Hand-over after the visit to a scaffolding hire firm

They edge-protect concrete floors on building sites and want a temporary guardrail post that grips the slab's edge and needs no holes in the concrete. They will take 4,000 a year.

**Fit.** Slabs are 120 to 400 mm thick. Each post carries two guardrails and a toe board, all from their 150 x 27 mm planks. Rail ends are lapped at a post, so two planks lie side by side there, and are nailed. Posts stand up to 1.4 m apart. Formwork needs the floor, so a post may take up no more than 200 mm in from the slab's edge.

**Safety.** EN 13374 class A: top edge at least 1 m above the floor, no gap over 470 mm, 0.3 kN sideways at the top with no more than 55 mm of movement, 1.25 kN down on a rail, and a storm of 0.6 kN/m² on the planks. No piece of it may drop off the building, even if somebody opens the post too far.

**Handling.** One worker fits it from the floor side, without tools, pushing with no more than 150 N and never leaning out over the edge. It may weigh 10 kg at most and must go into a 1.4 m stillage when closed up.

**Life.** Rain, wet cement and rough stacking. Their yard must be able to strip and clean the moving parts with ordinary hand tools.

**Money.** Works cost should stay under €30.

**Maker.** A light steel fabricator. It stocks bar and plate in inch sizes, and its two welders are fully booked, so every weld has to earn its place.

---

**What the slab edge has to resist**

The 0.3 kN push acts at the top plank's upper edge. I put that at 1,100 mm, so it overturns the post with 0.3 × 1,100 = 330 N m. The storm is worse. With a force coefficient of 2, each plank takes 0.0006 × 2 × 150 × 1,400 = 252 N. The three planks' middles lie 75, 580 and 1,025 mm up, which gives 423 N m. The post must turn this into opposed forces on the slab's two faces, within the 200 mm strip.

**Closing the jaws from the floor side**

A screw under the slab would be short, but the worker would have to lean out over the edge to turn it. Coarse pin holes with a short screw would save turning, but add a loose pin that can fall. I choose one long screw inside the post, turned by a crank on top. It draws a lower jaw up under the slab. The price is 225 turns for the full 450 mm; on a job where the jaws are already near the slab's thickness, 25 mm takes 12 or 13.

The jaw hangs on a square tube that slides inside the post. A slider beside the post would expose the thread to cement. Inside, it is shielded, and the closed post is 1,235 mm high over the grip.

**Bringing the force inside the edge**

A bare jaw plate standing out from the post's foot can't work: 60 x 4.76 mm has a section modulus of 227 mm³, and 423 N m would stress it to about 1,860 MPa. A diagonal brace would block the toe board. So a short upright stands on the plate, tied to the post by two cross tubes. This leaves a window 120 mm wide and 282 mm high for the toe board. The plate reaches 173 mm from the post's face.

The lower jaw is a U of 38.1 x 4.76 mm flat bar. Its nose meets the slab about 158 mm inside the post's face, almost under the upright's inner wall. The storm loads it with 423 / 0.158 = 2.7 kN.

**Plain tube, and the play that comes with it**

Precision tube would slide closely, but the €30 aim speaks for ordinary welded tube. The post is 34.9 mm square with 2 mm walls; the slider is 28.6 mm square. Their 2.35 mm of play leaves room for zinc.

That play lets the jaw droop. At full opening 307 mm of slider remains in the post, so it can rock by 2.35 / 307, or 0.44 degrees. A square-set jaw could then grip at the slab's edge and lose its lever. I weld it 1.5 degrees nose up, so the nose touches first. On a 400 mm slab the full pull bends the slider back by about 2 degrees and play adds 0.4, which more than uses up the toe-in. Even on a 200 mm slab the two add up to about 1.7 degrees. Before release the toe-in must grow or the slider be stiffened until the nose still bears, and the grip needs a test over the whole range of slabs.

The slider carries the worst bending: 2.7 kN × 175 mm = 470 N m. Its 3.2 mm wall gives 2,300 mm³ and 204 MPa. A 2 mm wall would give about 1,620 mm³ and 290 MPa, too near the 355 MPa yield of S355 steel. A worker who pushes the crank with the full 150 N can pull 4.1 kN, which brings even the thicker wall to about 310 MPa; the test on concrete must include that push.

**A drive that stays shut**

The thread is M14 x 2. Its lead angle is atan(2 / (π × 12.7)) = 2.9 degrees, well under a greased friction angle of 8.5 or more, so it needs no latch. Half-inch rod is also exactly this thread's pitch diameter, so the thread is rolled on stock bar.

The drive nut is a barrel lying across the slider. It swivels into line with the screw, and its ends run in the post's bore and limit the jaw's twist. The clamp pull presses it on the slider's walls with 2,700 / (2 × 3.175 × 20.6) = 21 MPa, so nut and slider need no weld between them.

The screw hangs from a hub on a greased washer above the 6.35 mm cap. Two nuts jammed together under the cap let it push a stuck slider out. A head upset on the screw's tip stops the drive nut at 450 mm.

The crank's radius is 76 mm, so 100 N gives 7.6 N m. With friction of 0.15 to 0.2 in thread and washer, that makes about 2.7 to 2.1 kN of pull in the screw.

**Holding the planks**

The bracket ledges stand 505 and 950 mm above the slab. Each bracket is one flat bar, bent twice, with 66.6 mm between the post and its outer leg for two lapped planks. The post ends at 1,118 mm, and the crank passes about 23 mm above the top plank.

With one plank against the outer leg, 1.25 kN acts 53 mm out. On 31.75 x 6.35 mm bar that is 1,250 × 53 / 213 = 311 MPa. The next inch size down, 4.76 mm, would yield.

The toe board stands on the jaw plate, against the upright. Two lapped boards fill only 54 of the window's 120 mm and could shift by 66 mm, so a 6 mm nail hole runs right through the upright, 75 mm above the plate. An 80 mm nail, driven from the floor side, crosses the 35 mm tube and reaches 45 mm into the boards.

**Making 4,000 a year**

Tubes are sawn and drilled in jigs; cap and jaw plate are laser cut. Bending the brackets and the lower jaw from single bars saves weld seams. Hub and drive nut are turned from bar. The crank is bent with one radius, 1.5 bar diameters, and its soft grip is moulded.

Frame and slider are welded in jigs and hot-dipped separately. Every hollow therefore needs openings: two 10 mm holes in each cross tube, a 20 mm drain under the upright, the cap's 15 mm hole, and open tube ends elsewhere. The drive parts are zinc plated, because a thick hot-dip layer would clog the threads. Thrust washer, both nuts and the spring pin are bought.

**Putting it together and taking it apart**

1. Weld and galvanize frame and slider. Weld the crank to its hub and plate them.
2. Push the drive nut through the slider, run in the greased screw from below, and jam the two nuts near its top.
3. Slide this unit up the post, lay on the washer and screw on the hub.
4. Set 1 mm of end play, drill hub, screw and crank together and drive in the pin.
5. Push on the grip and run the full stroke.

Driving out the pin lets the yard unscrew the hub and draw everything from the post's foot. An 8 mm hole in one of the post's side walls, 600 mm up, reaches the screw for greasing once the jaws are 170 mm open.

**Check against the brief**

- No holes in the concrete: met; the post only clamps.
- Slabs of 120 to 400 mm: the jaws open far enough, 0 to 450 mm, but the grip, worst at 400 mm, is open until the toe-in or slider is changed.
- Two lapped planks, nailed: met, 66.6 mm of room for 54 mm, and a nail hole in each bracket.
- Toe board: met; it passes through the window and is nailed through the upright.
- Strip of floor: met, about 176 of the 200 mm, from an edge that touches the slider.
- Top edge and gaps: met, 1,100 mm against 1,000; the largest gap is about 350 mm against 470.
- 0.3 kN with 55 mm of movement: to be tested; I estimate 17 to 32 mm.
- 1.25 kN down: to be tested; the bar reaches 311 of its 355 MPa, a thin margin, and its weld is not worked out, which must be done before release.
- Storm: slider at 204 MPa, jaw at 189 and post at 165; welds and the hold on concrete are to be tested.
- No piece drops: not yet met; the screw's head stops the slider. An opened post has lost its grip, though, and must be held by hand. Before release, the frame needs a captive lanyard, hooked to a firm hold on the floor side before the jaws open; its strength for catching 8.3 kg, and what gives that hold on a bare floor, have to be worked out. The model still lacks this lanyard.
- Fitting without tools or leaning out, 150 N: to be tested on concrete; 100 N gives at least 2.1 kN in the greased screw, and the hand swings about 90 mm past the edge.
- Rain, cement and stacking: to be tested; frame and slider are galvanized, and the thread lies inside the post.
- 10 kg: met, about 8.3 kg with zinc, estimated.
- 1.4 m stillage: met, 1,235 mm.
- Stripping with hand tools: met; punch, hammer and spanners.
- €30: not costed; plain tube and stock bar serve it. Each post has 11 welded joints, 44,000 a year, and nothing shows that the two booked welders can take them; price and welding hours have to be worked out first.

Two more weak spots remain. A dry screw gives only about half the grip, so greasing before each job is part of its use. Grease gets forgotten, so before release the post must also pass the test on concrete with a dry screw, or be changed until it does. And the slider takes a set from about 670 N at the top rail, so this post must not be sold where a rule asks for 890 N.

design.py (build123d, millimetres) builds the pieces and their assembly, and ends with product, the parts list, where each made piece names the folder of its shop programs. Its other words: bodies: what moves as one, the first standing still; joins: how the copies of a body hold; joints: a tree, each at 0 in the pose drawn; stops: copies that meet at the end of a range; couples: gears, screws, belts and cables; order: each copy with the way it comes from, and how far; show: about six seconds of the product at work; stands: false if it is held, hung or bolted down; mounted: what a wall, door or bench holds; carries: the load of its use; yearly: how many are made in a year; spec: the ratings, loads, sizes and flows of such a product.

FILE: design.py
"""Slab-grab guardrail post: a crank on top draws the lower jaw up under the slab."""
from math import cos, radians, sin
from build123d import *

INCH = 25.4
PLATE = 3 / 16 * INCH       # both jaws
TUBE_R = 4                  # outside corners of all tubes
EDGE = 0.5                  # broken edges and thread mouths

# Frame; heights count from the slab's top
TUBE = 1.375 * INCH
POST_H = 1118
POST_WALL = 2
FRAME_WALL = 1.6            # upright and cross tubes
CAP_T = INCH / 4            # bears the screw's pull, 2.7 kN from 100 N on the crank
POST_L = POST_H - CAP_T
CAP_HOLE = 15               # runs on the screw
GREASE_HOLE = 8             # in the post's back; it lays the screw bare once the jaws are 170 open
GREASE_H = 600
WINDOW_W = 120              # window for the toe board
WINDOW_H = 287
CROSS_GAP = 22
UPRIGHT_L = 397
UPRIGHT_X = -(WINDOW_W + TUBE / 2)      # from the post's face
VENT = 10                   # vent and drain for the zinc bath, in each cross tube's back
VENT_END = 14
VENT_OFF = 7
VENTS = [(-VENT_OFF, VENT_END), (VENT_OFF, WINDOW_W - VENT_END)]
JAW_PLATE_L = 173
JAW_PLATE_W = 60
JAW_PLATE_R = 2
DRAIN = 20                  # under the upright

# Brackets, each for two lapped guardrail planks
PLANK_H, PLANK_T = 150, 27
LEDGE_H = 505
LEDGE_PITCH = 445
BRACKET_T = INCH / 4        # the next stock size over 5, to bear 1.25 kN
BRACKET_W = 1.25 * INCH
BRACKET_OUT = 73
BRACKET_UP = 98
BRACKET_TAB = 39
BRACKET_R = BRACKET_T       # inside; a tighter bend would crack
NAIL = 6                    # nail hole
NAIL_DOWN = 35
TOE_NAIL_H = PLANK_H / 2    # the toe board's nail hole, through the upright

# Slider
OPENING = 450
INNER = 1.125 * INCH        # inner tube
INNER_WALL = INCH / 8       # yields at 815 N m; a storm on the planks gives 470
INNER_L = 800               # still 300 in the post when fully open
NUT_SEAT = 21               # through both side walls: the tube hangs on the drive nut's ends
NUT_DOWN = 30               # from the tube's top
JAW_H = 1.5 * INCH
JAW_R = (INNER + PLATE) / 2
JAW_LEG = 176               # straight part of each leg
JAW_L = JAW_LEG + JAW_R + PLATE / 2
TOE_IN = 1.5

THREAD = 14
PITCH = 2
ROD = INCH / 2              # the blank that the thread is rolled on
SCREW_CHAMFER = 2
HEAD_D, HEAD_H = 20, 5      # upset on the tip: stops the slider and steadies the screw in the inner tube
NUT_D = 13 / 16 * INCH      # drive nut, a barrel that swivels into line with the screw
NUT_L = 30                  # its ends run in the post's bore and keep the slider from twisting
NUT_MOUTH = 17              # countersink that clears the screw's neck
PIN_D, PIN_L = 5, 22        # ISO 8752 spring pin through the hub, as fitted (5.5 free)
WASHER_BORE, WASHER_D, WASHER_H = 15, 28, 2.5   # ISO 7089 thrust washer
HEX_NUT_AF, HEX_NUT_H = 21, 12.8                # ISO 4032 retaining nut under the cap
LOCK_NUT_H = 7                                  # ISO 4035 thin nut, jammed against it
END_PLAY = 1                # set with the hub before it is drilled and pinned

# Crank
HUB_D = 7 / 8 * INCH
HUB_H = 15
HUB_CONE = 3
SCREW_PROUD = 2
BAR = 7 / 16 * INCH
BEND_R = (HUB_D + BAR) / 2
KINK = 60                   # the bar is kinked round the hub's back
KINK_HALF = 2 * BEND_R * sin(radians(KINK))
CRANK_R = 76
CRANK_TAIL = 80
CRANK_UP = 61
CRANK_LIFT = 8              # over the hub's foot
BARB_D, BARB_H = 12.5, 2    # upset head that keeps the grip on
GRIP_D = 16
GRIP_L = 36
GRIP_END = 2.5
GRIP_R = 3
GRIP_LEAD = 1               # lead-in for the barb
GRIP_BORE = 10.5            # stretched over the bar
SEAT_D = 12                 # recess, stretched over the barb

# Places, with the jaws shut
SLAB_Z = JAW_H * cos(radians(TOE_IN)) + JAW_L * sin(radians(TOE_IN))
CAP_Z = SLAB_Z + POST_L
TOP_Z = SLAB_Z + POST_H
HEX_NUT_Z = CAP_Z - END_PLAY - HEX_NUT_H
HUB_Z = TOP_Z + WASHER_H
CRANK_Z = HUB_Z + CRANK_LIFT
FACE_X = -TUBE / 2
CROSS_Z = SLAB_Z + WINDOW_H + TUBE / 2
SEAT_Z = INNER_L - NUT_DOWN
NUT_Z = SEAT_Z + (NUT_SEAT - NUT_D) / 2
SCREW_Z = NUT_Z - NUT_D / 2 - OPENING - HEAD_H
SCREW_L = HUB_Z + HUB_H + SCREW_PROUD - SCREW_Z
THREAD_L = SCREW_L - HEAD_H - PITCH
PIN_H = CRANK_Z - SCREW_Z

STANDING = (Align.CENTER, Align.CENTER, Align.MIN)
HANGING = (Align.CENTER, Align.CENTER, Align.MAX)


def square_tube(size, wall, length):
    with BuildPart() as tube:
        with BuildSketch():
            RectangleRounded(size, size, TUBE_R)
            offset(amount=-wall, mode=Mode.SUBTRACT)
        extrude(amount=length)
    return tube.part


def make_post():
    with BuildPart() as post:
        add(square_tube(TUBE, POST_WALL, POST_L))
        with BuildSketch(Plane.XZ):
            with Locations((0, GREASE_H)):
                Circle(GREASE_HOLE / 2)
        extrude(amount=-TUBE, mode=Mode.SUBTRACT)
    return post.part


def make_upright():
    with BuildPart() as upright:
        add(square_tube(TUBE, FRAME_WALL, UPRIGHT_L))
        with Locations(Plane.YZ * Location((0, TOE_NAIL_H))):
            Hole(NAIL / 2)
    return upright.part


def make_inner_tube():
    with BuildPart() as tube:
        add(square_tube(INNER, INNER_WALL, INNER_L))
        with Locations(Plane.XZ * Location((0, SEAT_Z))):
            Hole(NUT_SEAT / 2)
    return tube.part


def make_cross_tube():
    with BuildPart() as tube:
        add(square_tube(TUBE, FRAME_WALL, WINDOW_W))
        with BuildSketch(Plane.XZ):
            with Locations(*VENTS):
                Circle(VENT / 2)
        extrude(amount=-TUBE, mode=Mode.SUBTRACT)
    return tube.part


def make_cap():
    with BuildPart() as cap:
        with BuildSketch():
            RectangleRounded(TUBE, TUBE, TUBE_R)
            Circle(CAP_HOLE / 2, mode=Mode.SUBTRACT)
        extrude(amount=CAP_T)
    return cap.part


def make_jaw_plate():
    """Origin: the underside, where it meets the post."""
    with BuildPart() as plate:
        with BuildSketch():
            RectangleRounded(JAW_PLATE_L, JAW_PLATE_W, JAW_PLATE_R, align=(Align.MAX, Align.CENTER))
            with Locations((UPRIGHT_X, 0)):
                Circle(DRAIN / 2, mode=Mode.SUBTRACT)
        extrude(amount=PLATE)
    return plate.part


def make_bracket():
    """Origin: on the post's face, level with the ledge."""
    mid = BRACKET_T / 2
    with BuildPart() as bracket:
        with BuildLine(Plane.XZ):
            FilletPolyline((-mid, -BRACKET_TAB), (-mid, -mid), (mid - BRACKET_OUT, -mid),
                           (mid - BRACKET_OUT, BRACKET_UP), radius=BRACKET_R + mid)
        with BuildSketch(Plane.XY.offset(-BRACKET_TAB)):
            Rectangle(BRACKET_T, BRACKET_W, align=(Align.MAX, Align.CENTER))
        sweep()
        with BuildSketch(Plane.YZ):
            with Locations((0, BRACKET_UP - NAIL_DOWN)):
                Circle(NAIL / 2)
        extrude(amount=-BRACKET_OUT, mode=Mode.SUBTRACT)
    return bracket.part


def make_lower_jaw():
    """A U on edge; origin: under the middle of its open end."""
    with BuildPart() as jaw:
        with BuildLine():
            leg = Line((0, JAW_R), (-JAW_LEG, JAW_R))
            nose = JernArc(leg @ 1, leg % 1, JAW_R, 180)
            Line(nose @ 1, (0, -JAW_R))
        with BuildSketch(Plane.YZ):
            with Locations((JAW_R, JAW_H / 2)):
                Rectangle(PLATE, JAW_H)
        sweep()
    return jaw.part


def make_drive_nut():
    """A barrel along y, tapped across; origin: its middle."""
    with BuildPart() as nut:
        Cylinder(NUT_D / 2, NUT_L, rotation=(90, 0, 0))
        chamfer(nut.edges().filter_by(GeomType.CIRCLE), EDGE)
        with Locations(Plane.XY.offset(NUT_D / 2), Plane.YX.offset(NUT_D / 2)):
            CounterSinkHole(THREAD / 2, NUT_MOUTH / 2, counter_sink_angle=90)
    return nut.part


def make_screw():
    """Head, neck and thread; origin: the head's end."""
    with BuildPart() as screw:
        Cylinder(HEAD_D / 2, HEAD_H, align=STANDING)
        Cylinder(ROD / 2, SCREW_L, align=STANDING)
        with Locations((0, 0, SCREW_L)):
            Cylinder(THREAD / 2, THREAD_L, align=HANGING)
        chamfer(screw.edges().sort_by(Axis.Z)[-1], SCREW_CHAMFER)
        with Locations(Plane.XZ * Location((0, PIN_H))):
            Hole(PIN_D / 2)
    return screw.part


def make_hub():
    with BuildPart() as hub:
        Cylinder(HUB_D / 2, HUB_H, align=STANDING)
        chamfer(hub.edges().sort_by(Axis.Z)[-1], HUB_CONE)
        Hole(THREAD / 2)
        chamfer(hub.faces().sort_by(Axis.Z)[0].edges(), EDGE)
        with Locations(Plane.XZ * Location((0, CRANK_LIFT))):
            Hole(PIN_D / 2)
    return hub.part


def make_crank():
    """Tail, kink, arm and upturned handle; origin: on the screw's axis."""
    with BuildPart() as crank:
        with BuildLine():
            run = Line((-CRANK_TAIL, 0), (-KINK_HALF, 0))
            for angle in (KINK, -2 * KINK, KINK):
                run = JernArc(run @ 1, run % 1, BEND_R, angle)
            FilletPolyline(run @ 1, (CRANK_R, 0, 0), (CRANK_R, 0, CRANK_UP), radius=BEND_R)
        with BuildSketch(Plane.YZ.offset(-CRANK_TAIL)):
            Circle(BAR / 2)
        sweep()
        with Locations((CRANK_R, 0, CRANK_UP)):
            Cylinder(BARB_D / 2, BARB_H, align=HANGING)
        with Locations(Plane.XZ):  # the hub's pin is driven out through the kink
            Hole(PIN_D / 2)
    return crank.part


def make_grip():
    """A closed sleeve; origin: its mouth."""
    floor = GRIP_L - GRIP_END
    ramp = (SEAT_D - GRIP_BORE) / 2
    with BuildPart() as grip:
        Cylinder(GRIP_D / 2, GRIP_L, align=STANDING)
        fillet(grip.edges().sort_by(Axis.Z)[-1], GRIP_R)
        with BuildSketch(Plane.XZ) as bore:
            Polygon((0, 0), (GRIP_BORE / 2 + GRIP_LEAD, 0), (GRIP_BORE / 2, GRIP_LEAD), (GRIP_BORE / 2, floor - BARB_H - ramp),
                    (SEAT_D / 2, floor - BARB_H), (SEAT_D / 2, floor), (0, floor), align=None)
            fillet(bore.vertices().group_by(Axis.Y)[-1].sort_by(Axis.X)[-1], EDGE)
        revolve(axis=Axis.Z, mode=Mode.SUBTRACT)
    return grip.part


def make_thrust_washer():
    with BuildPart() as washer:
        Cylinder(WASHER_D / 2, WASHER_H, align=STANDING)
        Hole(WASHER_BORE / 2)
    return washer.part


def hex_nut(height):
    with BuildPart() as nut:
        with BuildSketch():
            RegularPolygon(HEX_NUT_AF / 2, 6, major_radius=False)
        extrude(amount=height)
        Hole(THREAD / 2)
    return nut.part


def make_retaining_nut():
    return hex_nut(HEX_NUT_H)


def make_lock_nut():
    return hex_nut(LOCK_NUT_H)


def make_hub_pin():
    with BuildPart() as pin:
        Cylinder(PIN_D / 2, PIN_L)
    return pin.part


if __name__ == "__main__":
    cross_tube, bracket = make_cross_tube(), make_bracket()
    assembly = Compound(children=[
        Location((0, 0, SLAB_Z)) * make_post(),  # Post-1
        Location((0, 0, CAP_Z)) * make_cap(),  # Cap-1
        *[Location((FACE_X, 0, CROSS_Z + i * (TUBE + CROSS_GAP)), (0, -90, 0)) * cross_tube for i in range(2)],  # Cross tube
        Location((FACE_X + UPRIGHT_X, 0, SLAB_Z + PLATE)) * make_upright(),  # Upright-1
        Location((FACE_X, 0, SLAB_Z)) * make_jaw_plate(),  # Jaw plate-1
        *[Location((FACE_X, 0, SLAB_Z + LEDGE_H + i * LEDGE_PITCH)) * bracket for i in range(2)],  # Bracket
        Location((0, 0, 0)) * make_inner_tube(),  # Inner tube-1
        Location((TUBE / 2, 0, 0), (0, TOE_IN, 0)) * make_lower_jaw(),  # Lower jaw-1
        Location((0, 0, NUT_Z)) * make_drive_nut(),  # Drive nut-1
        Location((0, 0, SCREW_Z)) * make_screw(),  # Screw-1
        Location((0, 0, HEX_NUT_Z)) * make_retaining_nut(),  # Retaining nut-1
        Location((0, 0, HEX_NUT_Z - LOCK_NUT_H)) * make_lock_nut(),  # Lock nut-1
        Location((0, 0, TOP_Z)) * make_thrust_washer(),  # Thrust washer-1
        Location((0, 0, HUB_Z)) * make_hub(),  # Hub-1
        Location((0, 0, CRANK_Z)) * make_crank(),  # Crank-1
        Location((0, 0, CRANK_Z), (90, 0, 0)) * make_hub_pin(),  # Hub pin-1
        Location((CRANK_R, 0, CRANK_Z + CRANK_UP + GRIP_END - GRIP_L)) * make_grip(),  # Grip-1
    ])

UP, DOWN, SLAB_SIDE, OUTWARD, FRONT, BACK = [0, 0, 1], [0, 0, -1], [-1, 0, 0], [1, 0, 0], [0, -1, 0], [0, 1, 0]
TURN = 360
RAIL_Z = SLAB_Z + LEDGE_H + LEDGE_PITCH
RAIL_DOWN, RAIL_PUSH = 1250, 300    # rated to EN 13374 class A
STORM, DRAG = 600e-6, 2             # its wind pressure in N/mm2, and a plank's force coefficient
SPACING = 1400                      # from post to post, at most
WIND = STORM * DRAG * PLANK_H * SPACING
PLANK_MIDS = [h + PLANK_H / 2 for h in (0, LEDGE_H, LEDGE_H + LEDGE_PITCH)]
NOSE_X = TUBE / 2 - JAW_LEG - JAW_R
NOSE_LOAD = round(max(RAIL_PUSH * (RAIL_Z + PLANK_H - SLAB_Z), WIND * sum(PLANK_MIDS)) / (FACE_X - NOSE_X))  # the slab's answer to the worse of them
GREASE = "waterproof lithium EP2 grease"


def steel(folder, **more):
    return {"folder": folder, "material": "structural steel S355", "finish": "zinc steel", **more}


def thread(male, start, end):
    return [{"male": male, "d": THREAD, "pitch": PITCH, "from": [0, 0, start], "to": [0, 0, end]}]


product = {
    "name": "Slab-grab guardrail post",
    "yearly": 4000,
    "pieces": {
        "Post": steel("post"),
        "Cap": steel("cap"),
        "Cross tube": steel("cross_tube"),
        "Upright": steel("upright"),
        "Jaw plate": steel("jaw_plate"),
        "Bracket": steel("bracket"),  # the cold-forming grade S355MC
        "Inner tube": steel("inner_tube"),
        "Lower jaw": steel("lower_jaw"),
        "Drive nut": steel("drive_nut", lubricant=GREASE, threads=thread(False, -NUT_D / 2, NUT_D / 2)),
        "Screw": steel("screw", lubricant=GREASE, threads=thread(True, SCREW_L - THREAD_L, SCREW_L)),
        "Hub": steel("hub", threads=thread(False, 0, HUB_H)),
        "Crank": steel("crank"),
        "Grip": {"folder": "grip", "material": "TPE", "finish": "black plastic"},
        "Hub pin": {"bought": "ISO 8752 spring pin 5 x 22, zinc flake coated", "material": "spring steel", "finish": "zinc steel", "grams": 2},
        "Retaining nut": {"bought": "ISO4032 M14"},
        "Lock nut": {"bought": "ISO4035 M14"},
        "Thrust washer": {"bought": "ISO7089 M14", "lubricant": GREASE},
    },
    "bodies": {
        "frame": ["Post-1"],
        "screw": ["Screw-1", "Retaining nut-1", "Lock nut-1", "Hub-1", "Hub pin-1", "Crank-1", "Grip-1"],
        "slider": ["Inner tube-1", "Lower jaw-1", "Drive nut-1"],
    },
    "joins": [  # MAG welds; the jaw plate's are ground flush underneath
        *[[f"Cross tube-{i}", tube, "weld"] for i in (1, 2) for tube in ("Post-1", "Upright-1")],
        ["Jaw plate-1", "Upright-1", "weld"], ["Jaw plate-1", "Post-1", "weld"], ["Cap-1", "Post-1", "weld"],
        ["Bracket-1", "Post-1", "weld"], ["Bracket-2", "Post-1", "weld"],
        ["Lower jaw-1", "Inner tube-1", "weld"],  # four upright seams, in a jig that sets the toe-in
        ["Crank-1", "Hub-1", "weld"],
        ["Hub pin-1", "Hub-1", "press"], ["Hub pin-1", "Screw-1", "press"],  # the thread bears the pull, the pin the torque
        ["Grip-1", "Crank-1", "press"],  # stretched on and also caught behind the barb
    ],
    "joints": [
        {"name": "crank", "type": "hinge", "on": "frame", "moves": "screw", "at": [0, 0, HUB_Z], "axis": UP,
         "range": [0, OPENING / PITCH * TURN]},
        {"name": "jaw", "type": "slide", "on": "frame", "moves": "slider", "at": [0, 0, SLAB_Z], "axis": DOWN,
         "range": [0, OPENING]},
    ],
    "couples": [{"follows": "jaw", "drive": "crank", "ratio": PITCH / TURN, "between": ["Drive nut-1", "Screw-1"]}],
    "stops": [
        {"joint": "jaw", "at": 0, "between": ["Lower jaw-1", "Jaw plate-1"]},
        {"joint": "jaw", "at": OPENING, "between": ["Drive nut-1", "Screw-1"]},
    ],
    "order": [
        {"put": ["Post-1"]},
        {"put": ["Cross tube-1", "Cross tube-2"], "from": SLAB_SIDE, "travel": 40},
        {"put": ["Upright-1"], "from": SLAB_SIDE, "travel": 40},
        {"put": ["Jaw plate-1"], "from": DOWN, "travel": 40},
        {"put": ["Cap-1"], "from": UP, "travel": 40},
        {"put": ["Bracket-1", "Bracket-2"], "from": SLAB_SIDE, "travel": 40},
        {"group": "slider", "steps": [  # galvanized before the drive goes in
            {"put": ["Inner tube-1"]},
            {"put": ["Lower jaw-1"], "from": SLAB_SIDE, "travel": 50},
            {"put": ["Drive nut-1"], "from": BACK, "travel": 40},
            {"put": ["Screw-1"], "from": DOWN, "travel": 1200},  # greased all along; it keys the drive nut in its seat
            {"put": ["Lock nut-1"], "from": UP, "travel": 60},
            {"put": ["Retaining nut-1"], "from": UP, "travel": 50},  # set to a gauge from the screw's end, and locked
        ]},
        {"put": ["@slider"], "from": DOWN, "travel": 1200},
        {"put": ["Thrust washer-1"], "from": UP, "travel": 40},  # greased on both faces, which also keeps rain out of the cap
        {"group": "handle", "steps": [{"put": ["Hub-1"]}, {"put": ["Crank-1"], "from": BACK, "travel": 40}]},
        {"put": ["@handle"], "from": UP, "travel": 40},
        {"put": ["Hub pin-1"], "from": FRONT, "travel": 40},  # with it driven out, the whole drive comes apart for service
        {"put": ["Grip-1"], "from": UP, "travel": 50},
    ],
    "show": [
        {"move": {"crank": 2 * TURN}, "seconds": 1.5},
        {"move": {"crank": 300 / PITCH * TURN}, "seconds": 2.5},
        {"move": {"crank": 200 / PITCH * TURN}, "seconds": 2},
    ],
    "stands": False,
    "mounted": ["Jaw plate-1"],
    "carries": [  # EN 13374 class A: down and inward on the bracket, outward on the post
        {"on": ["Bracket-2"], "newtons": RAIL_DOWN},
        {"on": ["Bracket-2"], "newtons": RAIL_PUSH, "way": SLAB_SIDE},
        {"on": ["Post-1"], "newtons": RAIL_PUSH, "way": OUTWARD},
    ],
    "spec": {
        "size": [None, None, 1230],
        "grams": 8000,
        "loads": [{"on": "Bracket-2", "newtons": RAIL_DOWN, "way": DOWN, "at": [FACE_X - PLANK_T, 0, RAIL_Z]},
                  {"on": "Post-1", "newtons": RAIL_PUSH, "way": OUTWARD, "at": [FACE_X, 0, RAIL_Z + PLANK_H]},
                  {"on": "Lower jaw-1", "newtons": NOSE_LOAD, "way": DOWN, "at": [NOSE_X, 0, SLAB_Z]},
                  {"joint": "crank", "newtons": 100}],
        "work": [{"drive": "crank", "by": "hand", "out": "jaw", "travel": OPENING, "newtons": 2000}],
    },
}
